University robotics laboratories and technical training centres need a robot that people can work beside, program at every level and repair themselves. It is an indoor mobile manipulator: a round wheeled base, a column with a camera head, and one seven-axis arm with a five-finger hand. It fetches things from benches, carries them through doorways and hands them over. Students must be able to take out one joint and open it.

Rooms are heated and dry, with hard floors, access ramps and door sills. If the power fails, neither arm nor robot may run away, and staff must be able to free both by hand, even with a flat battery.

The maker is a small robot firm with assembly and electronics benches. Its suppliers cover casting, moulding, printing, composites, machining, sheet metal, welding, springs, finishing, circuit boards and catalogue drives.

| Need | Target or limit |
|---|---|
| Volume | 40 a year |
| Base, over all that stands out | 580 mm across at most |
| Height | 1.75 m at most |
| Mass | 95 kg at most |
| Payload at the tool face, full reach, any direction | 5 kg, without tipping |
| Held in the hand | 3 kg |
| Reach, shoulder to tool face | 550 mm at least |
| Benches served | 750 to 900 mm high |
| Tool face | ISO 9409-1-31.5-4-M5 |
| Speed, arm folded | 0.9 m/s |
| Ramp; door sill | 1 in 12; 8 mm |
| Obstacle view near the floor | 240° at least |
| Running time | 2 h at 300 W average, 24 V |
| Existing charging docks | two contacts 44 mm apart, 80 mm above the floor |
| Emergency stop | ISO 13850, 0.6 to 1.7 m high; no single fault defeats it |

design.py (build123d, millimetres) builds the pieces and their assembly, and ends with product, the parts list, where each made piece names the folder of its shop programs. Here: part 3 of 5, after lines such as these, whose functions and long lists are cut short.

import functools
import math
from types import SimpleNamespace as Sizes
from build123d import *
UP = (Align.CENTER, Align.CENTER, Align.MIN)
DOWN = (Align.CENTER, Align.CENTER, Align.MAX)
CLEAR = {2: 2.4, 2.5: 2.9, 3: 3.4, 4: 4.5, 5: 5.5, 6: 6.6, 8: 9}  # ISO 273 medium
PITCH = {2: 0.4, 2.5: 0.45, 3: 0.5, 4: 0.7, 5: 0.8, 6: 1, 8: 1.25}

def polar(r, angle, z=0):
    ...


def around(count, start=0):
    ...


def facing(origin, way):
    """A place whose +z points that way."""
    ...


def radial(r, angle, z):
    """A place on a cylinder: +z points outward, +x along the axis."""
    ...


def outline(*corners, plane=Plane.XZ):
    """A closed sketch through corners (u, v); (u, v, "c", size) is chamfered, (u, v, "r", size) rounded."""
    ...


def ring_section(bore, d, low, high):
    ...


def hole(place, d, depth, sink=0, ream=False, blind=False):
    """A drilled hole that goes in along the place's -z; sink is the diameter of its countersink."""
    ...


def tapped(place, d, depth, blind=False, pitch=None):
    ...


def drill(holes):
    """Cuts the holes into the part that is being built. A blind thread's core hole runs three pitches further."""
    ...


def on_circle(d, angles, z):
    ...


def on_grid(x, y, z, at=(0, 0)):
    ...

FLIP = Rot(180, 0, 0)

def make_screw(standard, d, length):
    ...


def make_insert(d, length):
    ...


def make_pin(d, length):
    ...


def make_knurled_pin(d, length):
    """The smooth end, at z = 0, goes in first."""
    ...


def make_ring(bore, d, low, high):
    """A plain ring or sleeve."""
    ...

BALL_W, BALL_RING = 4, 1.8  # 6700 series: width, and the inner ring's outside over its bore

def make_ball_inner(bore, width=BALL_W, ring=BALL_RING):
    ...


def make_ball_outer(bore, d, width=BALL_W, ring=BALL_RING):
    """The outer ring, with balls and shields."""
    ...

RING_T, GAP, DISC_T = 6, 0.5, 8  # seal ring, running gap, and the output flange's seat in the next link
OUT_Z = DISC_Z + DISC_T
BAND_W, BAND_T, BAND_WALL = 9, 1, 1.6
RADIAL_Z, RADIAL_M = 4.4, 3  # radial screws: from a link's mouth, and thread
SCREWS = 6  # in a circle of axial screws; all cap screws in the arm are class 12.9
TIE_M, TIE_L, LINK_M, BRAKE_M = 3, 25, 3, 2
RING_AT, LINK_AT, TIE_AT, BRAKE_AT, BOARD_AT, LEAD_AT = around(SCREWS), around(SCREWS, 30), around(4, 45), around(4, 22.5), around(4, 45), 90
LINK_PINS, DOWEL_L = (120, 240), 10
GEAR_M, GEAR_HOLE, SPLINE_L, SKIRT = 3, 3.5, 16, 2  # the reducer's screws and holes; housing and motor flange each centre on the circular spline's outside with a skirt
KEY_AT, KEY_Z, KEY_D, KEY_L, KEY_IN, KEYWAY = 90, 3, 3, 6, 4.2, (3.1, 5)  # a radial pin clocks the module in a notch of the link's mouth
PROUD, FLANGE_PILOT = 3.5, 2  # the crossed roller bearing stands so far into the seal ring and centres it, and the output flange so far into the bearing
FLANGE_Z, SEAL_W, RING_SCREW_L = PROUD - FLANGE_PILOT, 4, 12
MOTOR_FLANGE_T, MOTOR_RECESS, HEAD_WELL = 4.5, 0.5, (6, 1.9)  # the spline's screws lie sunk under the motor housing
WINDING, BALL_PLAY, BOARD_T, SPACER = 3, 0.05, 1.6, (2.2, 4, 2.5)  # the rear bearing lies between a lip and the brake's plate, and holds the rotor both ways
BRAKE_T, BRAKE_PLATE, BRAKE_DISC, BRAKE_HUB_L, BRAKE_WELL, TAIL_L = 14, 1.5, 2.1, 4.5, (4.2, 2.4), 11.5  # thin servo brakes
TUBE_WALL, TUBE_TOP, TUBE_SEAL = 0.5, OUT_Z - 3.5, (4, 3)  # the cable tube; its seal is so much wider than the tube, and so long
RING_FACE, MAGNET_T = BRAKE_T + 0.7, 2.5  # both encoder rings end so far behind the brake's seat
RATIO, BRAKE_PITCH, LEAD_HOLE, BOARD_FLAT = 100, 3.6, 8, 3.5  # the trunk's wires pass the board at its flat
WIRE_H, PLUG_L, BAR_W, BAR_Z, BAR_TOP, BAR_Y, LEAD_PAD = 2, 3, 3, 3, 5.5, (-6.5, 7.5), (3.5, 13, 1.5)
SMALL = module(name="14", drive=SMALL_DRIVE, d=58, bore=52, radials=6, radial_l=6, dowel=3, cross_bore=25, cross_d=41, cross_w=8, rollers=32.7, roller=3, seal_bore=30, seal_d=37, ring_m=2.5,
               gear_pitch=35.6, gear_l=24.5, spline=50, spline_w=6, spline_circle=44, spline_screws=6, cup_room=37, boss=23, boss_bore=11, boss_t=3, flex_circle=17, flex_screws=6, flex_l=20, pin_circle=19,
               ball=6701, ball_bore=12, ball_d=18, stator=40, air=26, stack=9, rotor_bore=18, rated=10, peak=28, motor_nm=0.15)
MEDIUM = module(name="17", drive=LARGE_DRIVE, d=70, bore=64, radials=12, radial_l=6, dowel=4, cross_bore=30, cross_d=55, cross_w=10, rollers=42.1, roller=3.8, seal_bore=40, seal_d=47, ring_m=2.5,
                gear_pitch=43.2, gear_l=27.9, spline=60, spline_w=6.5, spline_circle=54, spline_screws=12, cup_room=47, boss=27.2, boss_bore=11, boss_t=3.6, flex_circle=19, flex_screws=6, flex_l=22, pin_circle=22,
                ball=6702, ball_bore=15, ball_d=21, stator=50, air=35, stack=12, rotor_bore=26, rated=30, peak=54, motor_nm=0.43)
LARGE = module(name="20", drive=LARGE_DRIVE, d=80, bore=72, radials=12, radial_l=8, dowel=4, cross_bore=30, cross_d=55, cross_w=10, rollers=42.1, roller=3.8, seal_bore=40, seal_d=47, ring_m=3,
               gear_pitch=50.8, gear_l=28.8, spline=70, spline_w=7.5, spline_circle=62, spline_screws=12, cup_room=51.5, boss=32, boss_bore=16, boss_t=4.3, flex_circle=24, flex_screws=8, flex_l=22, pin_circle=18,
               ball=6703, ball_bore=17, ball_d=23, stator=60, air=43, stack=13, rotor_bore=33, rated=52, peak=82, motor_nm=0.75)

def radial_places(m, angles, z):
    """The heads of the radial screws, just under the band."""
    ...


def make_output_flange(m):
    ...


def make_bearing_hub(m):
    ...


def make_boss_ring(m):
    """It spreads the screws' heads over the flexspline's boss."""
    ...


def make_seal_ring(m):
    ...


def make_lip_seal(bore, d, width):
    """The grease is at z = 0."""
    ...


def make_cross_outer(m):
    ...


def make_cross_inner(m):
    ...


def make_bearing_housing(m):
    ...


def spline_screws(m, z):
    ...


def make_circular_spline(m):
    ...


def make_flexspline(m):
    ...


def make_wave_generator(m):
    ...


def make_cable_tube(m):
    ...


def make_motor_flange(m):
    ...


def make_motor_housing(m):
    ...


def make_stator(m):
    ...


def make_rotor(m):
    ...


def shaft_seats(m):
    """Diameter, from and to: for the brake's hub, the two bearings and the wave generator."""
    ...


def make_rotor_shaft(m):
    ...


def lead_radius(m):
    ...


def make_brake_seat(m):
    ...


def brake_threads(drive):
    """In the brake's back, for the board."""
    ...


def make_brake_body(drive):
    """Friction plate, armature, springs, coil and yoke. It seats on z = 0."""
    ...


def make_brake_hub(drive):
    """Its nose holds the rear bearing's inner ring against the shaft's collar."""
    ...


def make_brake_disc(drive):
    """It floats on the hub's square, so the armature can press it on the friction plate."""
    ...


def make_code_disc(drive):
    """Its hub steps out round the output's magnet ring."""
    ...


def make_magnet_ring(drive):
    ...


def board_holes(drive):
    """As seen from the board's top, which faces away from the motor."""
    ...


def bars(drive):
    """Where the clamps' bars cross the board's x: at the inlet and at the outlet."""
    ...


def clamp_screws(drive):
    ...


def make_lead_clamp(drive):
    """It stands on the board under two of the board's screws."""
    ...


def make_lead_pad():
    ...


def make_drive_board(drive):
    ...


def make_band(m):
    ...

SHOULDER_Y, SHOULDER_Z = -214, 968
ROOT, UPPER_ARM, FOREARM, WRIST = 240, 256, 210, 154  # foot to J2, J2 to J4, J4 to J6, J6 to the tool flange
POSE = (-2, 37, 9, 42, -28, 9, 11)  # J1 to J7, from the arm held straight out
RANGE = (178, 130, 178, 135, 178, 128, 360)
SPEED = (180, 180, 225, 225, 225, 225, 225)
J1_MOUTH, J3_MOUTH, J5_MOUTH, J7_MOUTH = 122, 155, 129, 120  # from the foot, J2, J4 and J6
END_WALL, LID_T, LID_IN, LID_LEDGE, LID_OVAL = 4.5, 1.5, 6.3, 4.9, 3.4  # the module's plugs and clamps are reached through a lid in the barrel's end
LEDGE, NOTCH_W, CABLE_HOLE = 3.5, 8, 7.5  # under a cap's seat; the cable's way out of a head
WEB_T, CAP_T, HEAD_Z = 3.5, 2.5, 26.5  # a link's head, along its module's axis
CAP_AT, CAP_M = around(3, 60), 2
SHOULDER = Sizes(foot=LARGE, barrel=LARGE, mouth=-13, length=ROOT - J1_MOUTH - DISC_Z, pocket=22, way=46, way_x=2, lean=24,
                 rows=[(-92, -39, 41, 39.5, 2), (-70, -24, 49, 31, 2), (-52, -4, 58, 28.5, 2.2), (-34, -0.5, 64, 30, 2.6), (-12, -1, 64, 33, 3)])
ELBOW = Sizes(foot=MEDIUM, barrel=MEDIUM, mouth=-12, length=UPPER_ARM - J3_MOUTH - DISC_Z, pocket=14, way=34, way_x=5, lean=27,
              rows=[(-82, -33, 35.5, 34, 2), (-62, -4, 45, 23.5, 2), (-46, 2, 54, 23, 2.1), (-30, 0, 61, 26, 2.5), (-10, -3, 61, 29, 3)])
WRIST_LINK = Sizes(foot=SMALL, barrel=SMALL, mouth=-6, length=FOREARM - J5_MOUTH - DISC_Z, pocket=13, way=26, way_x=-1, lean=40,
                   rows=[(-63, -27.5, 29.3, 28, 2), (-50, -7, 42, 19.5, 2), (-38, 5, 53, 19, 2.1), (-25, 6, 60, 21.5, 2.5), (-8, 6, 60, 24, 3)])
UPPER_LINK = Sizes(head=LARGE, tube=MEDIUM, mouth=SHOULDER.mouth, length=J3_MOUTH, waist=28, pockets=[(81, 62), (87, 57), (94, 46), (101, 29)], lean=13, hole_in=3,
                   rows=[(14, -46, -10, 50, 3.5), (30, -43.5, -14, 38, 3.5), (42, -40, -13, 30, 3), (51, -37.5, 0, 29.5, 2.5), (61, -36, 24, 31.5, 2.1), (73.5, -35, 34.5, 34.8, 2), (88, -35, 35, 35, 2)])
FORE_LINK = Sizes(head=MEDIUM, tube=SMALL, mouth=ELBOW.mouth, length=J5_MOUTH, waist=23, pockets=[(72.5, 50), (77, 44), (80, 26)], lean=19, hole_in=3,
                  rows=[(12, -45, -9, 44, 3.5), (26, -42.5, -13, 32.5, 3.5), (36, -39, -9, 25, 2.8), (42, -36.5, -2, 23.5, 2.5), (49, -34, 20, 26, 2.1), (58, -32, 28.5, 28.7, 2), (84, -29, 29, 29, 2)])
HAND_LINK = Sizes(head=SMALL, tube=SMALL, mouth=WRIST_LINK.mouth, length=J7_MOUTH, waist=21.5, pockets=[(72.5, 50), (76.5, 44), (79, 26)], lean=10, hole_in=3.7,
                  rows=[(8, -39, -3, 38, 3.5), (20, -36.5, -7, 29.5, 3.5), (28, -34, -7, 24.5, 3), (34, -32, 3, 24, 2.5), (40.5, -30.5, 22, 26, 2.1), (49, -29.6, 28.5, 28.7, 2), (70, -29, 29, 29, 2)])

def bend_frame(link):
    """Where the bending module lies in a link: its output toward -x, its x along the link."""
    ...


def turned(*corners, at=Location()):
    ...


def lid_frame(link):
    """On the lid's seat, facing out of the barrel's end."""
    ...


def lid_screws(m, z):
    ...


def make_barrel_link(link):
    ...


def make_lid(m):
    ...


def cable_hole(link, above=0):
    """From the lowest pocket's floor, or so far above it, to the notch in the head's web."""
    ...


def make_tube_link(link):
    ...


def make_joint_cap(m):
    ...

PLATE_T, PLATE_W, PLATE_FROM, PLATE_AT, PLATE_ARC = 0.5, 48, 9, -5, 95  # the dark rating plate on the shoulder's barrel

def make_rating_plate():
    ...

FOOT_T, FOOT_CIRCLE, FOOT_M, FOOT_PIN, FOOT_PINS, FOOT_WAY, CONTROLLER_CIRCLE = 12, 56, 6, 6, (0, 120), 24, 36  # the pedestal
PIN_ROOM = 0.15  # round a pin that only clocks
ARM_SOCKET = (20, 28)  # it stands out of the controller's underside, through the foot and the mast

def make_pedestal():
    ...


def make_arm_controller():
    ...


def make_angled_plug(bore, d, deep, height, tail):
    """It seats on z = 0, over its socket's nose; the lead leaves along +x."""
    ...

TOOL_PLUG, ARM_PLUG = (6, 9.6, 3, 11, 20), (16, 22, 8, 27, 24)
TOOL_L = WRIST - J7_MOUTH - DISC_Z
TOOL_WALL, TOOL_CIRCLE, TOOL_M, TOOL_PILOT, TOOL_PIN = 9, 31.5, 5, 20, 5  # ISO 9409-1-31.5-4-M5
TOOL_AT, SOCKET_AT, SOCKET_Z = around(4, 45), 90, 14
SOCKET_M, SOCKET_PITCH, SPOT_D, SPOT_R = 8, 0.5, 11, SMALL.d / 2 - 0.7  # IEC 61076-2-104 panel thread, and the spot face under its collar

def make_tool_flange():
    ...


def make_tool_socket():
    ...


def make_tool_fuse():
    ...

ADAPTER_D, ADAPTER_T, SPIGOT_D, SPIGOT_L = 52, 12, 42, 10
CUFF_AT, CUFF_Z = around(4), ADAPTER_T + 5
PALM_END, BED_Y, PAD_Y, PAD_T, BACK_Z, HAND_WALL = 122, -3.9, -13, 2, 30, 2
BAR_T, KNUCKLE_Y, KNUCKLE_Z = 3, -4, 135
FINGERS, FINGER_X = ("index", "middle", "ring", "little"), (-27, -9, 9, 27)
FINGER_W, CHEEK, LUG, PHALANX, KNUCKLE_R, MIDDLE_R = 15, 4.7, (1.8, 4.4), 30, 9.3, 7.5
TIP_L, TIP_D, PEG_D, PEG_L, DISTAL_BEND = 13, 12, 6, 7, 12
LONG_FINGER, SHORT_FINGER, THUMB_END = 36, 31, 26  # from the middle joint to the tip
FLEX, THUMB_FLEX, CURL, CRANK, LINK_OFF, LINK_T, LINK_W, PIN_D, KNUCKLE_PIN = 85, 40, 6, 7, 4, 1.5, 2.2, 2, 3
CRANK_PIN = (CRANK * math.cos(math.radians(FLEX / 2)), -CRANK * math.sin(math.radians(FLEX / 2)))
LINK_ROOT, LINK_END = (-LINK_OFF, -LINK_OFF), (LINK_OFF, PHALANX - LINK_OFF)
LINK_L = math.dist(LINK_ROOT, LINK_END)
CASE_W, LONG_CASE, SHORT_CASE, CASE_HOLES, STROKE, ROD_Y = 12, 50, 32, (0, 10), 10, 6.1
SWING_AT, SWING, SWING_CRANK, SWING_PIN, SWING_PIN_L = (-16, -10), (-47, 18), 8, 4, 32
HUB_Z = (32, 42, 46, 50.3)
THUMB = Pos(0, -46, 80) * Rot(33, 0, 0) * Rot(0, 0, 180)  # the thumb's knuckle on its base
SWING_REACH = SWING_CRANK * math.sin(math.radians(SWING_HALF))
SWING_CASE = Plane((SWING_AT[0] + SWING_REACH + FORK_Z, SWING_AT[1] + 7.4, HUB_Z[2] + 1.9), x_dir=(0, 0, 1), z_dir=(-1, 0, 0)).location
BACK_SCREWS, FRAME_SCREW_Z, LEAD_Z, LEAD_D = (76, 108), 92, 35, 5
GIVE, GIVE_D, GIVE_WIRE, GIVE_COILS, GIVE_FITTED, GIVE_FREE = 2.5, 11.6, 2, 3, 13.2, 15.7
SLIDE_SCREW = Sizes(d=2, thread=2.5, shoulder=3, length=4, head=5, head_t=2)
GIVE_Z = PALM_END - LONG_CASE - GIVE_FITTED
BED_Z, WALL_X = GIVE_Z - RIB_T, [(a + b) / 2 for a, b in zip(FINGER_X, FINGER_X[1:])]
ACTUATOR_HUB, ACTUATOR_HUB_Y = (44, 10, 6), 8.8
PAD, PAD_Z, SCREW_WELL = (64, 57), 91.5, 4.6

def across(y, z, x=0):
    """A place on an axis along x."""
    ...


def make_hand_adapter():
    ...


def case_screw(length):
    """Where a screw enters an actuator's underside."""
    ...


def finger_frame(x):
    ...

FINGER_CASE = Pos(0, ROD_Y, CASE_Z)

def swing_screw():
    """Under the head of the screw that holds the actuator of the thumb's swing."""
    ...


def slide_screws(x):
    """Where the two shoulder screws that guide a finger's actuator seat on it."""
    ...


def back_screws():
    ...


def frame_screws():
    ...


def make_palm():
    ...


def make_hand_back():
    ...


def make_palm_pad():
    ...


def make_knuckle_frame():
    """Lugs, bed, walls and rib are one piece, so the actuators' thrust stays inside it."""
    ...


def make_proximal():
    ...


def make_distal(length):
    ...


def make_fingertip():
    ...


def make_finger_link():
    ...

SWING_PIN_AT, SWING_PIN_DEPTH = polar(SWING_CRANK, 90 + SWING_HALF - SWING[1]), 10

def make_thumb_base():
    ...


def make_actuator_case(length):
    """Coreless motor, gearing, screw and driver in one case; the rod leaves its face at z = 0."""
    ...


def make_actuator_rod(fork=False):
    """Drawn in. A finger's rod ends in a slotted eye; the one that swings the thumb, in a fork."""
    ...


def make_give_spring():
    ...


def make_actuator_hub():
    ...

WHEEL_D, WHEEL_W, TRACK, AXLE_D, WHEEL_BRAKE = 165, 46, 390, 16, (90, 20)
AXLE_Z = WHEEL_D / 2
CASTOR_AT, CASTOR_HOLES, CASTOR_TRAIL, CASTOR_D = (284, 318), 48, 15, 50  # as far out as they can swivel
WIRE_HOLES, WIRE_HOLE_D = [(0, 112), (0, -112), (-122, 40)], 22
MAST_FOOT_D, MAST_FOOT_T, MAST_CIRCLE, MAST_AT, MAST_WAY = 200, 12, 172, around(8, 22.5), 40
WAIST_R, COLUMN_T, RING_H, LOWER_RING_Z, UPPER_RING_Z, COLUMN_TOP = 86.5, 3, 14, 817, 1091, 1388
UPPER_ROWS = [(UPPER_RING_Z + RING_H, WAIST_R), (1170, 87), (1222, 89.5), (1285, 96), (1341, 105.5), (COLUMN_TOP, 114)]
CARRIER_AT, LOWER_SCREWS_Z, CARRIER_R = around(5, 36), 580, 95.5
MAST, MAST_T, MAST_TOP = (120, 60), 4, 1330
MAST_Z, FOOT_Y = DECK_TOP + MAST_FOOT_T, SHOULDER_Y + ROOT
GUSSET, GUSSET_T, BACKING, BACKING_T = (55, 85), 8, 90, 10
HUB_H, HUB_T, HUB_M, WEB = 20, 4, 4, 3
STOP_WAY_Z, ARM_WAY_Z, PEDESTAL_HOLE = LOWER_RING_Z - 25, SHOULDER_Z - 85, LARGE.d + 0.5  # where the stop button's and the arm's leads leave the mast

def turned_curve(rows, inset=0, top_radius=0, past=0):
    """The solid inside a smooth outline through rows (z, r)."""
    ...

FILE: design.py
NECK_R, NECK_TOP, NECK_AT, NECK_CIRCLE = 48, 1433, around(3), 76


def make_upper_shell():
    with BuildPart() as shell:
        add(turned_curve(UPPER_ROWS, top_radius=17))
        add(turned_curve([(UPPER_ROWS[0][0] - 1, WAIST_R), *UPPER_ROWS[1:-1], (COLUMN_TOP - COLUMN_T, UPPER_ROWS[-1][1] - 0.6)], COLUMN_T, 17 - COLUMN_T), mode=Mode.SUBTRACT)
        with BuildSketch(Plane.XY.offset(COLUMN_TOP)):
            Circle(30)
            with Locations((-22, 0)):
                RectangleRounded(42, 34, 4)
            with PolarLocations(NECK_CIRCLE / 2, len(NECK_AT)):
                Circle(2, mode=Mode.ADD)
        extrude(amount=-COLUMN_T, mode=Mode.SUBTRACT)
    return shell.part


PEDESTAL = Pos(0, FOOT_Y, SHOULDER_Z) * Rot(90, 0, 0)
RING_PLACES = (Pos(0, 0, LOWER_RING_Z), Pos(0, 0, UPPER_RING_Z + RING_H) * FLIP)
SEAT_SCREW_Z, STOP_WAY, ARM_WAY = MAST_TOP - 14, facing((-MAST[0] / 2, 0, STOP_WAY_Z), (-1, 0, 0)), facing((0, MAST[1] / 2, ARM_WAY_Z), (0, 1, 0))


def foot_holes(top, depth):
    """For the pedestal's screws, dowels and socket, in what lies behind its foot. The dowels only clock the arm; the screws' grip takes the torque."""
    return ([hole(p, CLEAR[FOOT_M], depth) for p in on_circle(FOOT_CIRCLE, around(SCREWS, 30), top)]
            + [hole(p, FOOT_PIN + PIN_ROOM, depth) for p in on_circle(FOOT_CIRCLE, FOOT_PINS, top)] + [hole(Pos(0, 0, top), FOOT_WAY, depth)])


def mast_holes():
    walls = [facing((0, side * MAST[1] / 2, z), (0, side, 0)) for z in (LOWER_SCREWS_Z + 4, LOWER_RING_Z + RING_H + 12, UPPER_RING_Z - 12) for side in (-1, 1)]
    return ([tapped(p, HUB_M, MAST_T) for p in walls]
            + [hole(facing((0, side * MAST[1] / 2, SEAT_SCREW_Z), (0, side, 0)), CLEAR[4], MAST_T) for side in (-1, 1)]
            + [hole(PEDESTAL * h.place * FLIP, h.d, MAST_T) for h in foot_holes(-MAST_T, MAST_T)]
            + [hole(place, WIRE_HOLE_D, MAST_T) for place in (STOP_WAY, ARM_WAY)])


def make_mast():
    with BuildPart() as mast:
        with BuildSketch(Plane.XY.offset(MAST_Z)):
            Rectangle(*MAST)
            Rectangle(MAST[0] - 2 * MAST_T, MAST[1] - 2 * MAST_T, mode=Mode.SUBTRACT)
        extrude(amount=MAST_TOP - MAST_Z)
        drill(mast_holes() + [hole(facing((0, -MAST[1] / 2, SHOULDER_Z), (0, -1, 0)), PEDESTAL_HOLE, MAST_T)])
    return mast.part


def make_mast_foot():
    with BuildPart() as foot:
        with BuildSketch():
            Circle(MAST_FOOT_D / 2)
            Circle(MAST_WAY / 2, mode=Mode.SUBTRACT)
            with PolarLocations(MAST_CIRCLE / 2, len(MAST_AT), MAST_AT[0]):
                Circle(CLEAR[8] / 2 + 0.25, mode=Mode.SUBTRACT)
        extrude(amount=MAST_FOOT_T)
    return foot.part


def make_gusset():
    with BuildPart() as gusset:
        extrude(outline((0, 0, "c", 8), (GUSSET[0], 0), (GUSSET[0], 10), (10, GUSSET[1]), (0, GUSSET[1]), plane=Plane.XY), amount=GUSSET_T, dir=(0, 0, 1))
    return gusset.part


def shoulder_plate_holes():
    return foot_holes(BACKING_T, BACKING_T)


def shoulder_plate_outline():
    with BuildSketch() as plate:
        RectangleRounded(BACKING, BACKING, 10)
    return plate.sketch


def make_shoulder_plate():
    with BuildPart() as plate:
        extrude(shoulder_plate_outline(), amount=BACKING_T)
        drill(shoulder_plate_holes())
    return plate.part


# ---------------------------------------------------------------- head

HEAD_R, HEAD_W, HEAD_END, HEAD_CENTRE, HEAD_T, SPLIT_X = 62, 214, 46, 1497, 2.5, 12
HEAD_SCREWS = [(-72, -24), (72, -24)]  # y, z
PAN, TILT = 90, 25
# Inside
SERVO_Z, SERVO_EARS, SERVO_MID, HORN_Z, HORN_CIRCLE = 1402, (49.5, 10), -10.1, 17, 14
NECK_BALL, NECK_BALL_Z, GLUE_GAP = (25, 37, 7), NECK_TOP - 8, 0.2  # both rings are bedded in epoxy, which takes up the sintered seats' scatter
STEM_D, YOKE_Z, TILT_Y, IDLER_Y, EAR_DEPTH = NECK_BALL[0] - 2 * GLUE_GAP, -24, 9, -27, 7.5
CAMERA, CAMERA_X, CAMERA_HOLES = (25, 90, 25), 35, 45
USB_WAY, USB_Y = (14, 9), -38  # the camera's moulded plug passes the stem's window and the slot behind the camera
TILT_SERVO = Plane((0, TILT_Y, 0), x_dir=(1, 0, 0), z_dir=(0, 1, 0)).location


def ear_places(z=0):
    return on_grid(*SERVO_EARS, z, (SERVO_MID, 0))


def make_servo_case():
    with BuildPart() as case:
        with Locations((SERVO_MID, 0, -26.7)):
            Box(40.4, 20, 36.7, align=UP)
        with BuildSketch():
            with Locations((SERVO_MID, 0)):
                RectangleRounded(54.5, 20, 1.6)
        extrude(amount=2.5)
        revolve(ring_section(6.1, 13, 10, 11.6), Axis.Z)
        drill([hole(p, 4.2, 2.5) for p in ear_places(2.5)] + [hole(Pos(0, 0, 10), 6.1, 6)])
        with Locations((0, 0, 6)):
            Cylinder(4.6, 2.2, align=DOWN, mode=Mode.SUBTRACT)
    return case.part


def make_servo_output():
    with BuildPart() as output:  # the spline, with its round aluminium horn
        revolve(outline((0, 3.9), (4.5, 3.9), (4.5, 5.9), (3, 5.9), (3, 12), (4.5, 12), (4.5, HORN_Z - 3.5), (10, HORN_Z - 3.5), (10, HORN_Z), (0, HORN_Z)), Axis.Z)
        drill([hole(p, 3, 3.5) for p in on_circle(HORN_CIRCLE, around(4), HORN_Z)])
    return output.part


def make_head_seat():
    plug, top = (MAST[0] - 2 * MAST_T - 0.6, MAST[1] - 2 * MAST_T - 0.6), COLUMN_TOP - COLUMN_T
    with BuildPart() as seat:
        with BuildSketch(Plane.XY.offset(MAST_TOP)):
            RectangleRounded(*plug, 3)
            RectangleRounded(plug[0] - 6, plug[1] - 6, 2, mode=Mode.SUBTRACT)
        extrude(amount=-26)
        with BuildSketch(Plane.XY.offset(MAST_TOP)):
            RectangleRounded(MAST[0], MAST[1], 3)
            Circle(48)
            Circle(20, mode=Mode.SUBTRACT)
        extrude(amount=4)
        revolve(outline((45, MAST_TOP + 4), (48, MAST_TOP + 4), (48, top - 4), (60, top - 4), (60, top), (31, top), (31, top - 4), (45, top - 4)), Axis.Z)
        with Locations(*on_circle(NECK_CIRCLE, NECK_AT, top)):
            Cylinder(4.5, 16, align=DOWN)
        with Locations(*[facing((0, side * plug[1] / 2, SEAT_SCREW_Z), (0, side, 0)) for side in (-1, 1)]):
            Cylinder(5, 12, align=DOWN)
        with BuildSketch(Plane.XY.offset(top - 4)):  # the servo's well
            with Locations((SERVO_MID, 0)):
                RectangleRounded(58, 27, 3)
        extrude(amount=SERVO_Z - top + 4)
        with Locations((SERVO_MID, 0, top - 4)):
            Box(41, 20.6, 30, align=UP, mode=Mode.SUBTRACT)
        with Locations((SERVO_MID + 36, 0, top)):
            Box(16, 16, 4, align=DOWN)
        drill([hole(p, 2.8, 15) for p in on_circle(NECK_CIRCLE, NECK_AT, top)] + [hole(p, 2.3, 10) for p in ear_places(SERVO_Z)]
              + [hole(facing((0, side * plug[1] / 2, SEAT_SCREW_Z), (0, side, 0)), 3.4, 12) for side in (-1, 1)])
    return seat.part


def make_neck():
    bore = NECK_BALL[1] / 2 + GLUE_GAP
    with BuildPart() as neck:
        revolve(outline((NECK_R - 3, COLUMN_TOP), (NECK_R, COLUMN_TOP), (NECK_R, NECK_TOP, "r", 8), (bore, NECK_TOP, "c", 0.5), (bore, NECK_BALL_Z), (bore - 1.4, NECK_BALL_Z), (bore - 1.4, NECK_BALL_Z - 2),
                        (bore + 4, NECK_BALL_Z - 2), (bore + 4, NECK_TOP - 3), (NECK_R - 3, NECK_TOP - 3, "r", 5)), Axis.Z)
        with Locations(*on_circle(NECK_CIRCLE, NECK_AT, COLUMN_TOP)):
            Cylinder(5.5, NECK_TOP - COLUMN_TOP - 1.5, align=UP)
        drill([hole(p, d, depth) for p in on_circle(NECK_CIRCLE, NECK_AT, NECK_TOP) for d, depth in ((7.2, NECK_TOP - COLUMN_TOP - 4), (3.9, NECK_TOP - COLUMN_TOP))])
    return neck.part


IDLER = facing((0, IDLER_Y, 0), (0, -1, 0))


def make_yoke():
    """About the tilt axis."""
    foot, collar = SERVO_Z + HORN_Z - HEAD_CENTRE, NECK_BALL_Z + NECK_BALL[2] - HEAD_CENTRE
    with BuildPart() as yoke:
        with BuildSketch(Plane.XY.offset(YOKE_Z)):
            with Locations((SERVO_MID, (TILT_Y + IDLER_Y) / 2)):
                RectangleRounded(60, TILT_Y - IDLER_Y, 2)
        extrude(amount=4)
        revolve(outline((0, foot), (STEM_D / 2, foot, "c", 0.5), (STEM_D / 2, collar), (14, collar), (14, YOKE_Z + 4), (0, YOKE_Z + 4)), Axis.Z)
        extrude(Pos(0, TILT_Y, 0) * outline((SERVO_MID - 30, YOKE_Z + 4), (SERVO_MID + 30, YOKE_Z + 4), (SERVO_MID + 30, 14, "r", 4), (SERVO_MID - 30, 14, "r", 4)), amount=4.5, dir=(0, -1, 0))
        extrude(Pos(0, IDLER_Y, 0) * outline((-16, YOKE_Z + 4), (16, YOKE_Z + 4), (7, 7, "r", 5), (-7, 7, "r", 5)), amount=7, dir=(0, 1, 0))
        with Locations(*[TILT_SERVO * p for p in ear_places()]):
            Cylinder(3.2, EAR_DEPTH, align=DOWN)
        with Locations(TILT_SERVO * Pos(SERVO_MID, 0, 0)):
            Box(41, 20.6, 10, mode=Mode.SUBTRACT)
        with Locations((0, 5, foot)):
            Box(USB_WAY[0], STEM_D, USB_WAY[1] + 3, align=(Align.CENTER, Align.MIN, Align.MIN), mode=Mode.SUBTRACT)
        drill([hole(Pos(0, 0, YOKE_Z + 4), 20.4, YOKE_Z + 4 - foot - 3)] + [hole(p, CLEAR[3], 3) for p in on_circle(HORN_CIRCLE, around(2), foot + 3)]
              + [hole(TILT_SERVO * p, 2.3, EAR_DEPTH) for p in ear_places()] + [hole(IDLER, 4, 7)])
    return yoke.part


def head_solid(inset=0):
    r, w = HEAD_R - inset, HEAD_W / 2 - inset
    return turned((0, -w), (r, -w, "r", HEAD_END - inset), (r, w, "r", HEAD_END - inset), (0, w), at=Rot(90, 0, 0) * Rot(0, 0, -90))


def add_head_half(side):
    add(head_solid())
    add(head_solid(HEAD_T), mode=Mode.SUBTRACT)
    with Locations((SPLIT_X, 0, 0)):
        Box(100, 300, 200, align=(Align.MIN if side > 0 else Align.MAX, Align.CENTER, Align.CENTER), mode=Mode.INTERSECT)
    slot = outline(*[(x * 42, y * 15.5, "r", 8) for x, y in ((-1, -1), (1, -1), (1, 1), (-1, 1))], plane=Plane.XY.offset(-HEAD_R - 1))  # the stem swings in it
    extrude(slot, amount=26, dir=(0, 0, 1), mode=Mode.SUBTRACT)


HORN_Y, ARM_T = TILT_Y + HORN_Z, 3


def make_head_front():
    back = CAMERA_X - 3
    with BuildPart() as shell:
        add_head_half(1)
        inner = [Solid.make_box(40, CAMERA[1] + 6, CAMERA[2] + 6, Plane((back, -CAMERA[1] / 2 - 3, -CAMERA[2] / 2 - 3)))]
        inner += [across(y, z, SPLIT_X) * Solid.make_cylinder(4.5, 50) for y, z in HEAD_SCREWS]
        add([piece & head_solid(1) for piece in inner])
        for y in (HORN_Y, IDLER_Y - 1 - ARM_T):
            extrude(Pos(0, y, 0) * outline((back + 1, -12), (back + 1, 12), (-12, 12, "r", 11), (-12, -12, "r", 11)), amount=ARM_T, dir=(0, 1, 0))
        with BuildSketch(Plane.YZ.offset(CAMERA_X)):
            RectangleRounded(CAMERA[1] + 0.8, CAMERA[2] + 0.8, 10)
        extrude(amount=40, mode=Mode.SUBTRACT)
        with BuildSketch(Plane.YZ.offset(CAMERA_X)):
            with Locations((USB_Y, 0)):
                RectangleRounded(*USB_WAY, 2)
        extrude(amount=back - CAMERA_X, mode=Mode.SUBTRACT)
        drill([hole(across(y, z, SPLIT_X) * FLIP, 2.8, 13) for y, z in HEAD_SCREWS] + [hole(across(y, 0, CAMERA_X), CLEAR[3], 3) for y in (-CAMERA_HOLES / 2, CAMERA_HOLES / 2)]
              + [hole(facing((0, IDLER_Y - 1 - ARM_T, 0), (0, -1, 0)), 4.2, ARM_T)]
              + [hole(TILT_SERVO * p, CLEAR[3], ARM_T) for p in on_circle(HORN_CIRCLE, around(2), HORN_Z + ARM_T)])
    return shell.part


def make_head_rear():
    with BuildPart() as shell:
        add_head_half(-1)
        add([(across(y, z, SPLIT_X) * FLIP * Solid.make_cylinder(5.5, 80)) & head_solid(1) for y, z in HEAD_SCREWS])
        drill([hole(across(y, z, -HEAD_R) * FLIP, d, HEAD_R + SPLIT_X - left) for y, z in HEAD_SCREWS for d, left in ((7.2, 4), (3.9, 0))])
    return shell.part


def make_camera():
    with BuildPart() as camera:
        with BuildSketch(Plane.YZ):
            RectangleRounded(CAMERA[1], CAMERA[2], 10)
        extrude(amount=CAMERA[0])
        drill([hole(across(y, 0, CAMERA[0]), d, 1) for y, d in ((-32, 9), (-17, 9), (12, 7), (33, 9))] + [hole(across(y, 0) * FLIP, 3, 4) for y in (-CAMERA_HOLES / 2, CAMERA_HOLES / 2)])
    return camera.part


IDLER_SCREW = Sizes(d=3, thread=7, shoulder=4, length=6, head=7, head_t=3)


def make_shoulder_screw(s):
    top = s.length + s.head_t
    with BuildPart() as screw:
        revolve(outline((0, -s.thread), (s.d / 2, -s.thread), (s.d / 2, 0), (s.shoulder / 2, 0), (s.shoulder / 2, s.length), (s.head / 2, s.length), (s.head / 2, top, "c", 0.3), (0, top)), Axis.Z)
        with BuildSketch(Plane.XY.offset(top)):
            RegularPolygon(1, 6, major_radius=False)
        extrude(amount=-1.6, mode=Mode.SUBTRACT)
    return screw.part


# ---------------------------------------------------------------- the list of pieces, their copies and their order

WHITE, BLUE, BLACK, BRIGHT, STEEL = "white paint", "#1478d2 paint", "black paint", "aluminium", "zinc steel"
ALU, STRONG_ALU, MILD = "aluminium 6061-T6", "aluminium 7075-T6", "mild steel S235"
X, Y, Z, HERE = Vector(1, 0, 0), Vector(0, 1, 0), Vector(0, 0, 1), Location()
PIECES, SHAPES, PLACES = {}, {}, {}
BODIES, JOINS, JOINTS, LOOPS, COUPLES, FOLLOWERS, STOPS, SPRINGS, DRIVES, CABLES = {"base": []}, [], [], [], [], [], [], [], [], []


def made(name, material, finish, make, *sizes, **words):
    PIECES[name] = {"folder": name.lower().replace(" ", "_"), "material": material, "finish": finish, **words}
    SHAPES[name] = functools.partial(make, *sizes)
    return name


def bought(name, sold_as, make, *sizes, **words):
    PIECES[name] = {"bought": sold_as, **words}
    SHAPES[name] = functools.partial(make, *sizes)
    return name


def unit(name, sold_as, material, finish, grams, make, *sizes, **words):
    return bought(name, sold_as, make, *sizes, material=material, finish=finish, grams=grams, **words)


def screw(standard, d, length):
    kind = {"ISO4762": "Cap screw M", "ISO7380": "Button screw M", "ISO10642": "Countersunk screw M", "ROD": "Stud M", "TAPPING": "Tapping screw "}[standard]
    return bought(f"{kind}{d}x{length}", f"{standard} {'' if standard == 'TAPPING' else 'M'}{d}x{length}", make_screw, standard, d, length)


def insert(d, length):
    return bought(f"Insert M{d}x{length}", f"INSERT M{d}x{length}", make_insert, d, length)


def pin(d, length):
    return bought(f"Pin {d}x{length}", f"ISO2338 {d}x{length}", make_pin, d, length)


def hard_pin(d, length):
    return unit(f"Hardened pin {d}x{length}", f"hardened dowel pin {d} m6 x {length}, steel, ISO 8734", "bearing steel 100Cr6", "steel", round(d * d * length / 162, 2), make_pin, d, length)


def knurled_pin(d, length):
    return unit(f"Knurled pin {d}x{length}", f"hardened hinge pin {d} x {length}, one end knurled", "stainless steel 420", "steel", round(d * d * length / 162, 2), make_knurled_pin, d, length)


def shoulder_screw(s):
    return unit(f"Shoulder screw {s.shoulder}x{s.length}", f"shoulder screw {s.shoulder} x {s.length}, M{s.d}, 12.9", "alloy steel 42CrMo4", "blackened steel", round(s.head ** 3 / 180, 1), make_shoulder_screw, s,
                threads=[thread(s.d, HERE, s.thread, male=True)])


def sleeve(d, wall, length):
    """Lines a cable's hole, from z = 0 down."""
    return unit(f"Cable sleeve {d}x{length}", f"neoprene sleeving {d - 2 * wall:g} x {d}, {length} long", "rubber CR", "black rubber", round(d * wall * length / 270, 2), make_ring, d - 2 * wall, d, -length, 0)


def point(place, *at):
    return [round(v, 4) for v in (place * Pos(*at or (0, 0, 0))).position]


def way(place, direction):
    return [round(v, 6) for v in (place * Pos(direction)).position - place.position]


def thread(d, place, depth, male=False, pitch=None):
    return {"male": male, "d": d, "pitch": pitch or PITCH[d], "from": point(place), "to": point(place, 0, 0, -depth)}


def copies(name):
    shape = SHAPES[name]()
    return [place * shape for place in PLACES[name]]

class Steps(list):
    """An order of assembly. A piece comes from a direction in its own axes, from so far away."""

    def stand(self, name, place, body):
        PLACES.setdefault(name, []).append(place)
        BODIES.setdefault(body, []).append(f"{name}-{len(PLACES[name])}")
        return BODIES[body][-1]

    def step(self, put, place, direction, travel):
        self.append({"put": put, "from": way(place, direction), "travel": travel} if self else {"put": put})

    def put(self, name, place, body="base", direction=Z, travel=40, **joins):
        copy = self.stand(name, place, body)
        self.step([copy], place, direction, travel)
        JOINS.extend([copy, other, kind] for kind, other in joins.items())
        return copy

    def together(self, parts, direction=Z, travel=40):
        """The parts of one bought unit, or copies that don't touch: (name, place, body)."""
        put = [self.stand(*part) for part in parts]
        self.step(put, parts[0][1], direction, travel)
        return put

    def several(self, name, places, body="base", direction=Z, travel=40):
        if all(way(place, direction) == way(places[0], direction) for place in places):
            return self.together([(name, place, body) for place in places], direction, travel)
        return [self.put(name, place, body, direction, travel) for place in places]

    def screws(self, standard, d, length, places, body="base", sunk=0):
        return self.several(screw(standard, d, length), places, body, Z, length + sunk + 1)

    def pins(self, name, places, body, into):
        JOINS.extend([copy, into, "press"] for copy in self.several(name, places, body, Z, 20))

    def group(self, name, steps, place=HERE, direction=Z, travel=40):
        first = not self
        self.append({"group": name, "steps": steps})
        self.append({"put": ["@" + name]} if first else {"put": ["@" + name], "from": way(place, direction), "travel": travel})

    def band(self, m, place, body, link):
        copy = self.stand(made(f"Band {m.name}", "rubber EPDM", "black rubber", make_band, m), place, body)
        self.append({"put": [copy], "in_place": "opened"})
        JOINS.append([copy, link, "press"])  # stretched on; it lies between the link's shoulder and the seal ring


def joint(name, kind, on, moves, place, direction, travel=None, **words):
    JOINTS.append({"name": name, "type": kind, "on": on, "moves": moves, "at": point(place), "axis": way(place, direction), **({"range": list(travel)} if travel else {}), **words})


def drive(name, by, rated, peak, speed, brake=False):
    DRIVES.append({"joint": name, "by": by, "rated": rated, "peak": peak, "speed": speed, "brake": brake})


def at(frame, places):
    return [frame * place for place in places]


# ---------------------------------------------------------------- building a joint module

MODULE_GRAMS = {"14": dict(gear=(45, 18, 27), motor=(42, 14)), "17": dict(gear=(75, 30, 45), motor=(78, 30)), "20": dict(gear=(130, 56, 84), motor=(118, 48))}
CROSS_KN, CROSS_GRAMS, BRAKE_GRAMS = {25: 3.83, 30: 8.36}, {25: (29, 21), 30: (70.7, 49.3)}, {"small": (73, 4, 3), "large": (110, 7, 3)}


def board_frame(m, fixed):
    return fixed * Pos(0, 0, m.board_z) * FLIP


def clamp_leads(steps, m, fixed, on, sides):
    """sides: -1 is the inlet, 1 the outlet."""
    clamps = [board_frame(m, fixed) * Pos(side * board_holes(m.drive)[0].X, 0, BOARD_T) for side in sides]
    steps.several(made(f"Lead clamp {m.drive.name}", "PA12", "white plastic", make_lead_clamp, m.drive), clamps, on, Z, 10)
    steps.screws("ISO10642", BRAKE_M, 14, [clamp * p for clamp in clamps for p in clamp_screws(m.drive)], on)


def build_module(k, m, fixed, on, moves):
    """Joint k, ready to go into its link. The output side stands turned by the joint's angle."""
    name, rotor, out, d, n, grams = f"J{k}", f"J{k} rotor", fixed * Rot(0, 0, POSE[k - 1] * (1 if k % 2 else -1)), m.drive, m.name, MODULE_GRAMS[m.name]
    cross = f"crossed roller bearing {m.cross_bore} x {m.cross_d} x {m.cross_w}, split outer ring, {CROSS_KN[m.cross_bore]} kN"
    reducer = f"strain wave reducer, high-torque cup set {n}, {RATIO} to 1, {m.rated} N m, solid wave generator bored {d.tail}"
    motor = f"frameless torque motor {m.stator} x {m.stack}, 24 V, {m.motor_nm} N m"
    brake = f"thin spring-applied brake {d.brake} x {BRAKE_T} with square hub, 24 V 3 W, {d.brake_nm} N m"
    ball = f"ball bearing {m.ball} 2RS, {m.ball_bore} x {m.ball_d} x {BALL_W}"
    inner = unit(f"Bearing {m.ball} inner", ball, "bearing steel 100Cr6", "steel", round(m.ball_bore / 11, 1), make_ball_inner, m.ball_bore)
    outer = unit(f"Bearing {m.ball} outer", ball, "bearing steel 100Cr6", "steel", round(m.ball_d / 9, 1), make_ball_outer, m.ball_bore, m.ball_d)
    seal = lambda name, *sizes: unit(name, "shaft seal %g x %g x %g, NBR" % sizes, "rubber NBR", "black rubber", round(sizes[1] * sizes[2] / 50, 1), make_lip_seal, *sizes)
    brake_at = fixed * Pos(0, 0, m.brake_z)
    steps, input_steps, rotor_steps, stator_steps = Steps(), Steps(), Steps(), Steps()

    body = steps.put(made(f"Bearing housing {n}", ALU, BRIGHT, make_bearing_housing, m), fixed, on)
    steps.put(pin(KEY_D, KEY_L), fixed * radial(m.bore / 2 - KEY_IN, KEY_AT, -KEY_Z), on, travel=10, press=body)
    steps.together([(unit(f"Crossed roller {ring} {m.cross_bore}", cross, "bearing steel 100Cr6", "steel", mass, make, m), frame * Pos(0, 0, m.cross_z), carrier)
                    for ring, mass, make, frame, carrier in zip(("outer", "inner"), CROSS_GRAMS[m.cross_bore], (make_cross_outer, make_cross_inner), (fixed, out), (on, moves))])
    ring = steps.put(made(f"Seal ring {n}", ALU, WHITE, make_seal_ring, m), fixed, on)
    steps.screws("ISO10642", m.ring_m, RING_SCREW_L, at(fixed, on_circle(m.ring_circle, RING_AT, RING_T)), on)
    steps.put(seal(f"Lip seal {m.seal_bore}", m.seal_bore, m.seal_d, SEAL_W), fixed * Pos(0, 0, PROUD), on, press=ring)
    flange = steps.put(made(f"Output flange {n}", STRONG_ALU, BRIGHT, make_output_flange, m), out, moves)
    steps.pins(hard_pin(m.dowel, 2 * m.cross_w), at(out, on_circle(m.pin_circle, m.hub_pins, m.flex_z + 1)), moves, flange)
    if k < 7:
        steps.pins(hard_pin(m.dowel, DOWEL_L), at(out, on_circle(m.link_circle, LINK_PINS, OUT_Z + WEB_T - DOWEL_L)), moves, flange)
    hub = steps.put(made(f"Bearing hub {n}", "alloy steel 42CrMo4", "steel", make_bearing_hub, m), out, moves, -Z)
    flex = steps.put(unit(f"Flexspline {n}", reducer, "alloy steel 42CrMo4", "steel", grams["gear"][1], make_flexspline, m), out, moves, -Z, glue=hub)
    steps.put(made(f"Boss ring {n}", "stainless steel 304", "steel", make_boss_ring, m), out * Pos(0, 0, m.flex_screw_z), moves, -Z)
    steps.screws("ISO4762", GEAR_M, m.flex_l, [out * p * FLIP for p in on_circle(m.flex_circle, m.flex_at, m.flex_screw_z)], moves)
    steps.put(unit(f"Circular spline {n}", reducer, "ductile iron", "steel", grams["gear"][0], make_circular_spline, m), fixed, on, -Z)

    input_steps.put(made(f"Motor flange {n}", STRONG_ALU, BRIGHT, make_motor_flange, m), fixed, on)
    shaft = rotor_steps.put(made(f"Rotor shaft {n}", "alloy steel 42CrMo4", "steel", make_rotor_shaft, m), fixed, rotor)
    bush = unit(f"Tube bush {d.name}", f"polymer plain bearing {d.tube} x {d.tube + 1} x {d.bush}, dry running", "acetal (POM)", "#d9c76a plastic", 0.1, make_ring, d.tube + 0.06, d.tube + 1.05, 0, d.bush)
    rotor_steps.put(bush, fixed * Pos(0, 0, shaft_seats(m)[0][1]), rotor, -Z, 10, press=shaft)  # it carries the cable tube's free end
    magnets = rotor_steps.put(unit(f"Rotor {n}", motor, "steel C45", "blackened steel", grams["motor"][1], make_rotor, m), fixed, rotor, -Z, glue=shaft)
    front = fixed * Pos(0, 0, m.housing_z)
    JOINS.append([rotor_steps.together([(inner, front, rotor), (outer, front, on)])[0], shaft, "press"])
    input_steps.group(f"{name} rotor", rotor_steps, fixed, -Z)
    cam = input_steps.put(unit(f"Wave generator {n}", reducer, "bearing steel 100Cr6", "steel", grams["gear"][2], make_wave_generator, m), fixed, rotor, press=shaft)
    input_steps.put(seal(f"Tube seal {d.name}", d.tube, d.tube + TUBE_SEAL[0], TUBE_SEAL[1]), fixed * Pos(0, 0, m.spline_z + TUBE_SEAL[1]) * FLIP, rotor, -Z, 10, press=cam)  # keeps the grease from the brake
    steps.group(f"{name} input", input_steps, fixed, -Z)
    steps.screws("ISO7380", GEAR_M, SPLINE_L, [fixed * p * FLIP for p in spline_screws(m, m.housing_z + HEAD_WELL[1])], on)

    housing = stator_steps.put(made(f"Motor housing {n}", ALU, BRIGHT, make_motor_housing, m), fixed, on)
    stator = stator_steps.put(unit(f"Stator {n}", motor, "electrical steel M270-35A", "copper", grams["motor"][0], make_stator, m), fixed, on, -Z, glue=housing)
    steps.group(f"{name} stator", stator_steps, fixed, -Z)
    seat = steps.put(made(f"Brake seat {n}", ALU, BRIGHT, make_brake_seat, m), fixed, on, -Z)
    steps.put(sleeve(LEAD_HOLE, 0.25, 1.5), fixed * Pos(polar(lead_radius(m), LEAD_AT, m.plate_z)), on, -Z, 10, glue=seat)
    steps.screws("ISO4762", TIE_M, TIE_L, [fixed * p * FLIP for p in on_circle(m.tie_circle, TIE_AT, m.tie_z)], on)
    JOINS.append([steps.together([(inner, brake_at, rotor), (outer, brake_at, on)], -Z)[0], shaft, "press"])

    square = steps.together([(unit(f"Brake {d.name}", brake, MILD, "blackened steel", BRAKE_GRAMS[d.name][0], make_brake_body, d, threads=[thread(BRAKE_M, p, 6) for p in brake_threads(d)]), brake_at, on),
                             (unit(f"Brake disc {d.name}", brake, MILD, "steel", BRAKE_GRAMS[d.name][1], make_brake_disc, d), brake_at, rotor),
                             (unit(f"Brake hub {d.name}", brake, MILD, "steel", BRAKE_GRAMS[d.name][2], make_brake_hub, d), brake_at, rotor)], -Z)[-1]
    JOINS.append([square, shaft, "press"])
    steps.screws("ISO4762", BRAKE_M, BRAKE_T, [brake_at * p * FLIP for p in on_circle(d.brake_circle, BRAKE_AT, BRAKE_WELL[1] - BRAKE_T)], on, 3)
    steps.put(unit(f"Code disc {d.name}", f"reflective code disc, track radius {d.track}, 318 lines an inch and index, on a hub with bore {d.tail}", ALU, BRIGHT, 2, make_code_disc, d), brake_at, rotor, -Z, glue=shaft)
    tube = steps.put(made(f"Cable tube {n}", "stainless steel 304", "steel", make_cable_tube, m), out, moves, -Z, 100, glue=flange)
    steps.put(unit(f"Magnet ring {d.name}", f"ring magnet {d.magnet} x {d.tube} x {MAGNET_T}, magnetised across", "steel C45", "nickel", 3, make_magnet_ring, d), out * Pos(0, 0, m.brake_z), moves, -Z, glue=tube)
    board, board_steps = board_frame(m, fixed), Steps()
    plate = board_steps.put(made(f"Drive board {d.name}", "FR4", "green plastic", make_drive_board, d), board, on)
    spacers = board_steps.several(unit("Board spacer", "round spacer M2 x %g, bore %g, outside %g, nylon" % (SPACER[2], *SPACER[:2]), "PA6", "white plastic", 0.03, make_ring, *SPACER[:2], -SPACER[2], 0), [board * Pos(p) for p in board_holes(d)], on, -Z, 5)
    pads = board_steps.several(made("Lead pad", "rubber NBR", "black rubber", make_lead_pad), [board * Pos(x, sum(BAR_Y) / 2, BOARD_T) for x in bars(d)], on, Z, 5)
    JOINS.extend([copy, plate, "glue"] for copy in spacers + pads)
    steps.group(f"{name} board", board_steps, board)
    clamp_leads(steps, m, fixed, on, (-1, 1) if k % 2 else (1,))

    axis = Z if k % 2 else -Z
    joint(name, "hinge", on, moves, fixed, axis, (-RANGE[k - 1] - POSE[k - 1], RANGE[k - 1] - POSE[k - 1]))
    joint(rotor, "hinge", on, rotor, fixed, axis)
    COUPLES.append({"follows": rotor, "drive": name, "ratio": -RATIO, "between": [cam, flex], "unit": True})
    drive(name, [stator, magnets], m.rated, m.peak, SPEED[k - 1], brake=True)
    return steps


# ---------------------------------------------------------------- building the arm

ARM_BODIES = ("base", "shoulder", "upper arm", "elbow", "forearm", "wrist", "hand link", "hand")
LINKS = (SHOULDER, UPPER_LINK, ELBOW, FORE_LINK, WRIST_LINK, HAND_LINK)
LINK_NAMES = ("Shoulder housing", "Upper arm housing", "Elbow housing", "Forearm housing", "Wrist housing", "Hand link housing")
MODULES = (LARGE, LARGE, MEDIUM, MEDIUM, SMALL, SMALL, SMALL)
FRAMES = [PEDESTAL]  # of the pedestal, the six links and the tool flange's face
for step, angle, k in zip((ROOT, 0, UPPER_ARM, 0, FOREARM, 0, WRIST), POSE, range(7)):
    FRAMES.append(FRAMES[-1] * Pos(0, 0, step) * (Rot(angle, 0, 0) if k % 2 else Rot(0, 0, angle)))
MODULE_FRAMES = [PEDESTAL * Pos(0, 0, J1_MOUTH)] + [frame * (Pos(0, 0, link.length) if k % 2 else bend_frame(link)) for k, (frame, link) in enumerate(zip(FRAMES[1:], LINKS))]
HAND, TOOL_FLANGE = FRAMES[-1], FRAMES[-1] * Pos(0, 0, -TOOL_L)
TOOL_SOCKET = TOOL_FLANGE * radial(SPOT_R, SOCKET_AT, SOCKET_Z)
FUSE_PLACE = TOOL_FLANGE * Pos(-15, 0, TOOL_L - TOOL_WALL)
ARM_INLET = PEDESTAL * Pos(0, 0, FOOT_T - ARM_SOCKET[1]) * Rot(0, 0, -90) * FLIP


def build_arm():
    """A roll module's leads are plugged and clamped before it slides in, and are drawn back through the link and the tube of the joint before it;
    a bending module's are plugged and clamped through its lid. Caps and lids go on last."""
    steps = Steps()
    link = steps.put(made("Pedestal", ALU, WHITE, make_pedestal), PEDESTAL)
    steps.pins(pin(FOOT_PIN, 24), [PEDESTAL * p * FLIP for p in on_circle(FOOT_CIRCLE, FOOT_PINS, 24 - MAST_T - BACKING_T)], "base", link)
    steps.put(unit("Arm controller", "arm controller 64 x 18, 24 V 5 W, CAN, with a 25 A socket", ALU, "black paint", 110, make_arm_controller), PEDESTAL * Pos(0, 0, FOOT_T), travel=160)
    steps.screws("ISO4762", 3, 12, at(PEDESTAL, on_circle(CONTROLLER_CIRCLE, around(2), FOOT_T + 4)))
    for k, (m, fixed, on, moves) in enumerate(zip(MODULES, MODULE_FRAMES, ARM_BODIES, ARM_BODIES[1:]), 1):
        steps.group(f"J{k} module", build_module(k, m, fixed, on, moves), fixed, Z, 95)
        steps.screws("ISO10642", RADIAL_M, m.radial_l, at(fixed, radial_places(m, m.mouth_at, -RADIAL_Z)), on)
        steps.band(m, fixed * Pos(0, 0, -BAND_W), on, link)
        if k == 2:
            steps.put(made("Rating plate", "aluminium 5052-H32", "dark grey paint", make_rating_plate), fixed * Pos(0, 0, -PLATE_FROM - PLATE_W) * Rot(0, 0, PLATE_AT), on, polar(1, PLATE_ARC / 2), 20, glue=link)
        if k == 7:
            end = Steps()
            link = end.put(made("Tool flange", ALU, BRIGHT, make_tool_flange), TOOL_FLANGE, moves)
            end.put(pin(TOOL_PIN, 12), HAND * Pos(TOOL_CIRCLE / 2, 0, -6), moves, press=link)
            end.put(unit("Tool socket", "M8 panel socket, 4 poles, 30 V 4 A, front mount M8 x 0.5", "brass C360", "nickel", 6, make_tool_socket, threads=[thread(SOCKET_M, HERE, 8, True, SOCKET_PITCH)]), TOOL_SOCKET, moves)
            end.put(unit("Tool fuse", "in-line fuse 2 A 63 V, sleeved", "PVC", "black plastic", 0.4, make_tool_fuse), FUSE_PLACE, moves, -Z, 25, glue=link)
            steps.group("tool flange", end, TOOL_FLANGE)
        elif k % 2:
            link = steps.put(made(LINK_NAMES[k - 1], ALU, WHITE, make_barrel_link, LINKS[k - 1]), FRAMES[k], moves)
        else:
            link = steps.put(made(LINK_NAMES[k - 1], ALU, WHITE, make_tube_link, LINKS[k - 1]), FRAMES[k], moves, -X, 90)
            steps.put(sleeve(CABLE_HOLE, 0.25, 14), FRAMES[k] * cable_hole(LINKS[k - 1]).place, moves, Z, 25, glue=link)
            steps.screws("ISO4762", LINK_M, 10, at(FRAMES[k] * bend_frame(LINKS[k - 1]), on_circle(m.link_circle, LINK_AT, OUT_Z + WEB_T)), moves)
        if k % 2:
            foot = FRAMES[k] * Pos(0, 0, -LINKS[k - 1].length if k < 7 else -TOOL_L)
            steps.screws("ISO10642", RADIAL_M, m.radial_l, at(foot, radial_places(m, m.foot_at, RADIAL_Z)), moves)
            steps.band(m, foot, moves, link)
    for k in (2, 4, 6):
        m, head, lid = MODULES[k - 1], FRAMES[k] * bend_frame(LINKS[k - 1]), FRAMES[k - 1] * lid_frame(LINKS[k - 2])
        steps.put(made(f"Joint cap {m.name}", "PA12", BLACK, make_joint_cap, m), head, ARM_BODIES[k])
        steps.screws("ISO10642", CAP_M, 12, at(head, on_circle(m.link_circle, CAP_AT, HEAD_Z - 2 + CAP_T)), ARM_BODIES[k])
        clamp_leads(steps, m, MODULE_FRAMES[k - 1], ARM_BODIES[k - 1], (-1,))
        steps.put(made(f"Barrel lid {m.name}", "aluminium 5052-H32", WHITE, make_lid, m), lid, ARM_BODIES[k - 1], travel=10)
        steps.screws("ISO10642", CAP_M, 5, at(lid, lid_screws(m, LID_T)), ARM_BODIES[k - 1])
    return steps


# ---------------------------------------------------------------- building the hand

DISTALS = {LONG_FINGER: "Finger end long", SHORT_FINGER: "Finger end short", THUMB_END: "Thumb end"}
ACTUATOR_N, ACTUATOR_PEAK = 100, 150


def rod_travel(bend):
    """How far a rod is out with its finger bent so far at the knuckle."""
    return CRANK * (math.sin(math.radians(bend - FLEX / 2)) + math.sin(math.radians(FLEX / 2)))


def middle_bend(bend):
    """What the crossed link then makes of the second joint."""
    back, arm = Vector(LINK_ROOT) - polar(PHALANX, 90 + bend), LINK_OFF * math.sqrt(2)
    return math.degrees(math.atan2(back.Y, back.X) + math.acos((arm ** 2 + back.length ** 2 - LINK_L ** 2) / (2 * arm * back.length))) + 45 - bend


def build_finger(steps, name, knuckle, length, on, lugs, flex, case, speed):
    """Hangs a finger on its lugs, and pins its actuator to it."""
    near, far, link, long_pin, finger = f"{name} proximal", f"{name} distal", f"{name} link", knurled_pin(KNUCKLE_PIN, FINGER_W), Steps()
    root, first = knuckle * Pos(0, *LINK_ROOT), knuckle * Rot(CURL, 0, 0)
    second = first * Pos(0, 0, PHALANX) * Rot(middle_bend(CURL), 0, 0)
    end = second * Pos(0, LINK_OFF, -LINK_OFF)
    distal = finger.put(made(DISTALS[length], "PA12", WHITE, make_distal, length), second, far)
    finger.put(made("Fingertip", "rubber NBR", "black rubber", make_fingertip), second * Rot(DISTAL_BEND, 0, 0) * Pos(0, 0, length - TIP_L), far, glue=distal)
    along = Plane(root.position, x_dir=end.position - root.position, z_dir=Plane(knuckle).x_dir).location * Pos(0, 0, -LINK_T / 2)
    finger.put(made("Finger link", "stainless steel 304", "steel", make_finger_link), along, link, -X)
    finger.put(knurled_pin(PIN_D, 8), end * across(0, 0, -4), far, travel=10, press=distal)
    proximal = finger.put(made("Finger proximal", "PA12", WHITE, make_proximal), first, near, (-Z - Y / 20).normalized(), 50)
    finger.put(knurled_pin(PIN_D, 14), first * across(0, PHALANX, -7), near, travel=16, press=proximal)
    steps.group(f"{name} finger", finger, knuckle, Z, 30)
    side = across(0, 0) * (FLIP if name in FINGERS[:2] else HERE)
    steps.put(long_pin, first * side * Pos(0, 0, -FINGER_W / 2), near, travel=16, press=proximal)
    steps.put(knurled_pin(KNUCKLE_PIN, 8), root * side * Pos(0, 0, -4), on, travel=13, press=lugs)
    actuator = build_actuator(steps, name, knuckle * FINGER_CASE, case, f"{name} case" if name in FINGERS else on, [round(rod_travel(bend) - rod_travel(CURL), 3) for bend in (0, flex)], speed)
    steps.put(long_pin, first * Pos(0, *CRANK_PIN) * side * Pos(0, 0, -FINGER_W / 2), near, travel=16, press=proximal)
    joint(f"{name} knuckle", "hinge", on, near, knuckle, X)
    joint(f"{name} second joint", "hinge", near, far, second, X)
    joint(link, "hinge", on, link, root, X)
    LOOPS.append({"between": [link, far], "at": point(end), "axis": way(knuckle, X)})
    LOOPS.append({"between": [f"{name} rod", near], "type": "slot", "at": point(first, 0, *CRANK_PIN), "axis": way(knuckle, X), "along": way(knuckle, Y)})
    return actuator


def build_actuator(steps, name, case, length, on, travel, speed, fork=False):
    sold_as = f"micro linear servo actuator {CASE_W} x {CASE_W} x {length}, stroke {STROKE}, 8 V 0.5 A, {ACTUATOR_N} N, self-locking, with position sensor and {'fork' if fork else 'eye'}"
    size = "fork" if fork else "long" if length == LONG_CASE else "short"
    parts = steps.together([(unit(f"Actuator case {size}", sold_as, ALU, "black paint", length // 2 - 3, make_actuator_case, length, threads=[thread(2, case_screw(length - k), 3) for k in CASE_HOLES]), case, on),
                            (unit(f"Actuator rod {size}", sold_as, "stainless steel 420", "steel", 2, make_actuator_rod, fork), case * Pos(0, 0, -travel[0]), f"{name} rod")], Y, 25)
    joint(name, "slide", on, f"{name} rod", case, Z, travel)
    drive(name, parts, ACTUATOR_N, ACTUATOR_PEAK, speed, brake=True)  # it has no brake; its screw locks itself
    return parts[0]


def build_hand():
    steps, fingers, thumb, swing = Steps(), Steps(), Steps(), HAND * Pos(*SWING_AT, 0) * Rot(0, 0, SWING[1])
    palm = steps.put(made("Palm", "PA12", WHITE, make_palm), HAND, "hand")
    frame = fingers.put(made("Knuckle frame", "PA12", BLACK, make_knuckle_frame), HAND, "hand")
    for k in (1, 2, 0, 3):
        name, knuckle, seat = FINGERS[k], HAND * finger_frame(FINGER_X[k]), HAND * Pos(FINGER_X[k], KNUCKLE_Y + ROD_Y, GIVE_Z)
        joint(f"{name} give", "slide", "hand", f"{name} case", knuckle * FINGER_CASE, Z, (-GIVE, 0), after={name: 2 * GIVE})
        spring = fingers.put(made("Finger spring", "spring steel", "blackened steel", make_give_spring), seat, "hand", travel=10)
        case = build_finger(fingers, name, knuckle, SHORT_FINGER if k == 3 else LONG_FINGER, "hand", frame, FLEX, LONG_CASE, 29)
        guide = fingers.several(shoulder_screw(SLIDE_SCREW), at(HAND, slide_screws(FINGER_X[k])), f"{name} case", travel=10)[0]
        FOLLOWERS.append({"joint": f"{name} give", "between": [case, frame], "toward": 1})
        SPRINGS.append({"copy": spring, "from": ["hand", point(seat)], "to": [f"{name} case", point(seat, 0, 0, GIVE_FITTED)]})
        STOPS.extend([{"joint": f"{name} give", "at": 0, "between": [case, frame]}, {"joint": f"{name} give", "at": -GIVE, "between": [guide, frame]}])
    steps.group("fingers", fingers, HAND, Y)
    steps.screws("TAPPING", 2.2, 13, at(HAND, frame_screws()), "hand", 8)

    base = thumb.put(made("Thumb base", "PA12", WHITE, make_thumb_base), swing, "thumb base")
    thumb.put(knurled_pin(PIN_D, 14), swing * Pos(SWING_PIN_AT) * Pos(0, 0, HUB_Z[2] - SWING_PIN_DEPTH + 14) * FLIP, "thumb base", -Z, 16, press=base)
    build_finger(thumb, "thumb", swing * THUMB, THUMB_END, "thumb base", base, THUMB_FLEX, SHORT_CASE, 8)
    thumb.screws("ISO10642", 2, 6, [swing * THUMB * FINGER_CASE * case_screw(SHORT_CASE - CASE_HOLES[1]) * Pos(0, 0, 4.1)], "thumb base")
    steps.group("thumb", thumb, HAND, -Y, 40)
    steps.put(knurled_pin(SWING_PIN, SWING_PIN_L), HAND * Pos(*SWING_AT, ADAPTER_T + SPIGOT_L + SWING_PIN_L) * FLIP, "hand", Z, 48, press=palm)
    build_actuator(steps, "thumb swing", HAND * SWING_CASE, SHORT_CASE, "hand", (-round(2 * SWING_REACH, 2), 0), 14, fork=True)
    joint("thumb base", "hinge", "hand", "thumb base", swing, Z)
    LOOPS.append({"between": ["thumb swing rod", "thumb base"], "type": "slot", "at": point(swing * Pos(SWING_PIN_AT), 0, 0, HUB_Z[2] + 1.9), "axis": way(HAND, Z), "along": way(HAND, Y)})

    steps.screws("ISO4762", 2, 8, [HAND * swing_screw()], "hand", 14)
    hub = unit("Actuator hub", "six-channel actuator hub %g x %g x %g, 24 V to 8 V 3 A, CAN" % ACTUATOR_HUB, "ABS", "black plastic", 6, make_actuator_hub)
    steps.put(hub, HAND * Pos(0, ACTUATOR_HUB_Y, BED_Z - ACTUATOR_HUB[2]), "hand", Y, 20, glue=frame)
    back = steps.put(made("Hand back", "PA12", WHITE, make_hand_back), HAND, "hand", Y, 30)
    steps.put(sleeve(LEAD_D, 0.75, 8), HAND * across(3, LEAD_Z, 34), "hand", Z, 10, glue=back)  # grips the lead
    steps.screws("TAPPING", 2.2, 13, at(HAND, back_screws()), "hand", 8)
    steps.put(made("Palm pad", "rubber NBR", "light grey rubber", make_palm_pad), HAND * Plane((0, PAD_Y, PAD_Z), x_dir=X, z_dir=-Y).location, "hand", Z, 3, glue=palm)
    return steps


def fit_hand(steps):
    steps.put(made("Hand adapter", ALU, BRIGHT, make_hand_adapter), HAND, "hand")
    steps.screws("ISO4762", TOOL_M, 16, at(HAND, on_circle(TOOL_CIRCLE, TOOL_AT, 6)), "hand")
    steps.group("hand", build_hand(), HAND, Z, 20)
    steps.screws("ISO10642", 3, 10, [HAND * radial(ADAPTER_D / 2 - 0.2, angle, CUFF_Z) for angle in CUFF_AT], "hand")
    steps.put(unit("Tool plug", "M8 angled plug, 4 poles, 30 V 4 A", "TPU", "black plastic", 7, make_angled_plug, *TOOL_PLUG), TOOL_SOCKET * Pos(0, 0, 2), "hand", Z, 10, press="Tool socket-1")  # its own nut screws onto the socket


# ---------------------------------------------------------------- building the base

SIDES = {"left": 1, "right": -1}
WHEEL_SPEED = 690  # 1 m/s
HUB_MOTOR = f"hub servo motor {WHEEL_D} x {WHEEL_W}, 24 V 150 W, 6 N m, with encoder, solid tyre and spring-applied brake, 4 N m, 24 V 10 W"
CASTOR = f"short-offset swivel castor, top plate 60 x 60, 50 x 20 with polyurethane tread, offset {CASTOR_TRAIL}, 50 kg"


def wheel_place(side):
    return Plane((0, side * TRACK / 2, AXLE_Z), x_dir=-side * X, z_dir=side * Y).location
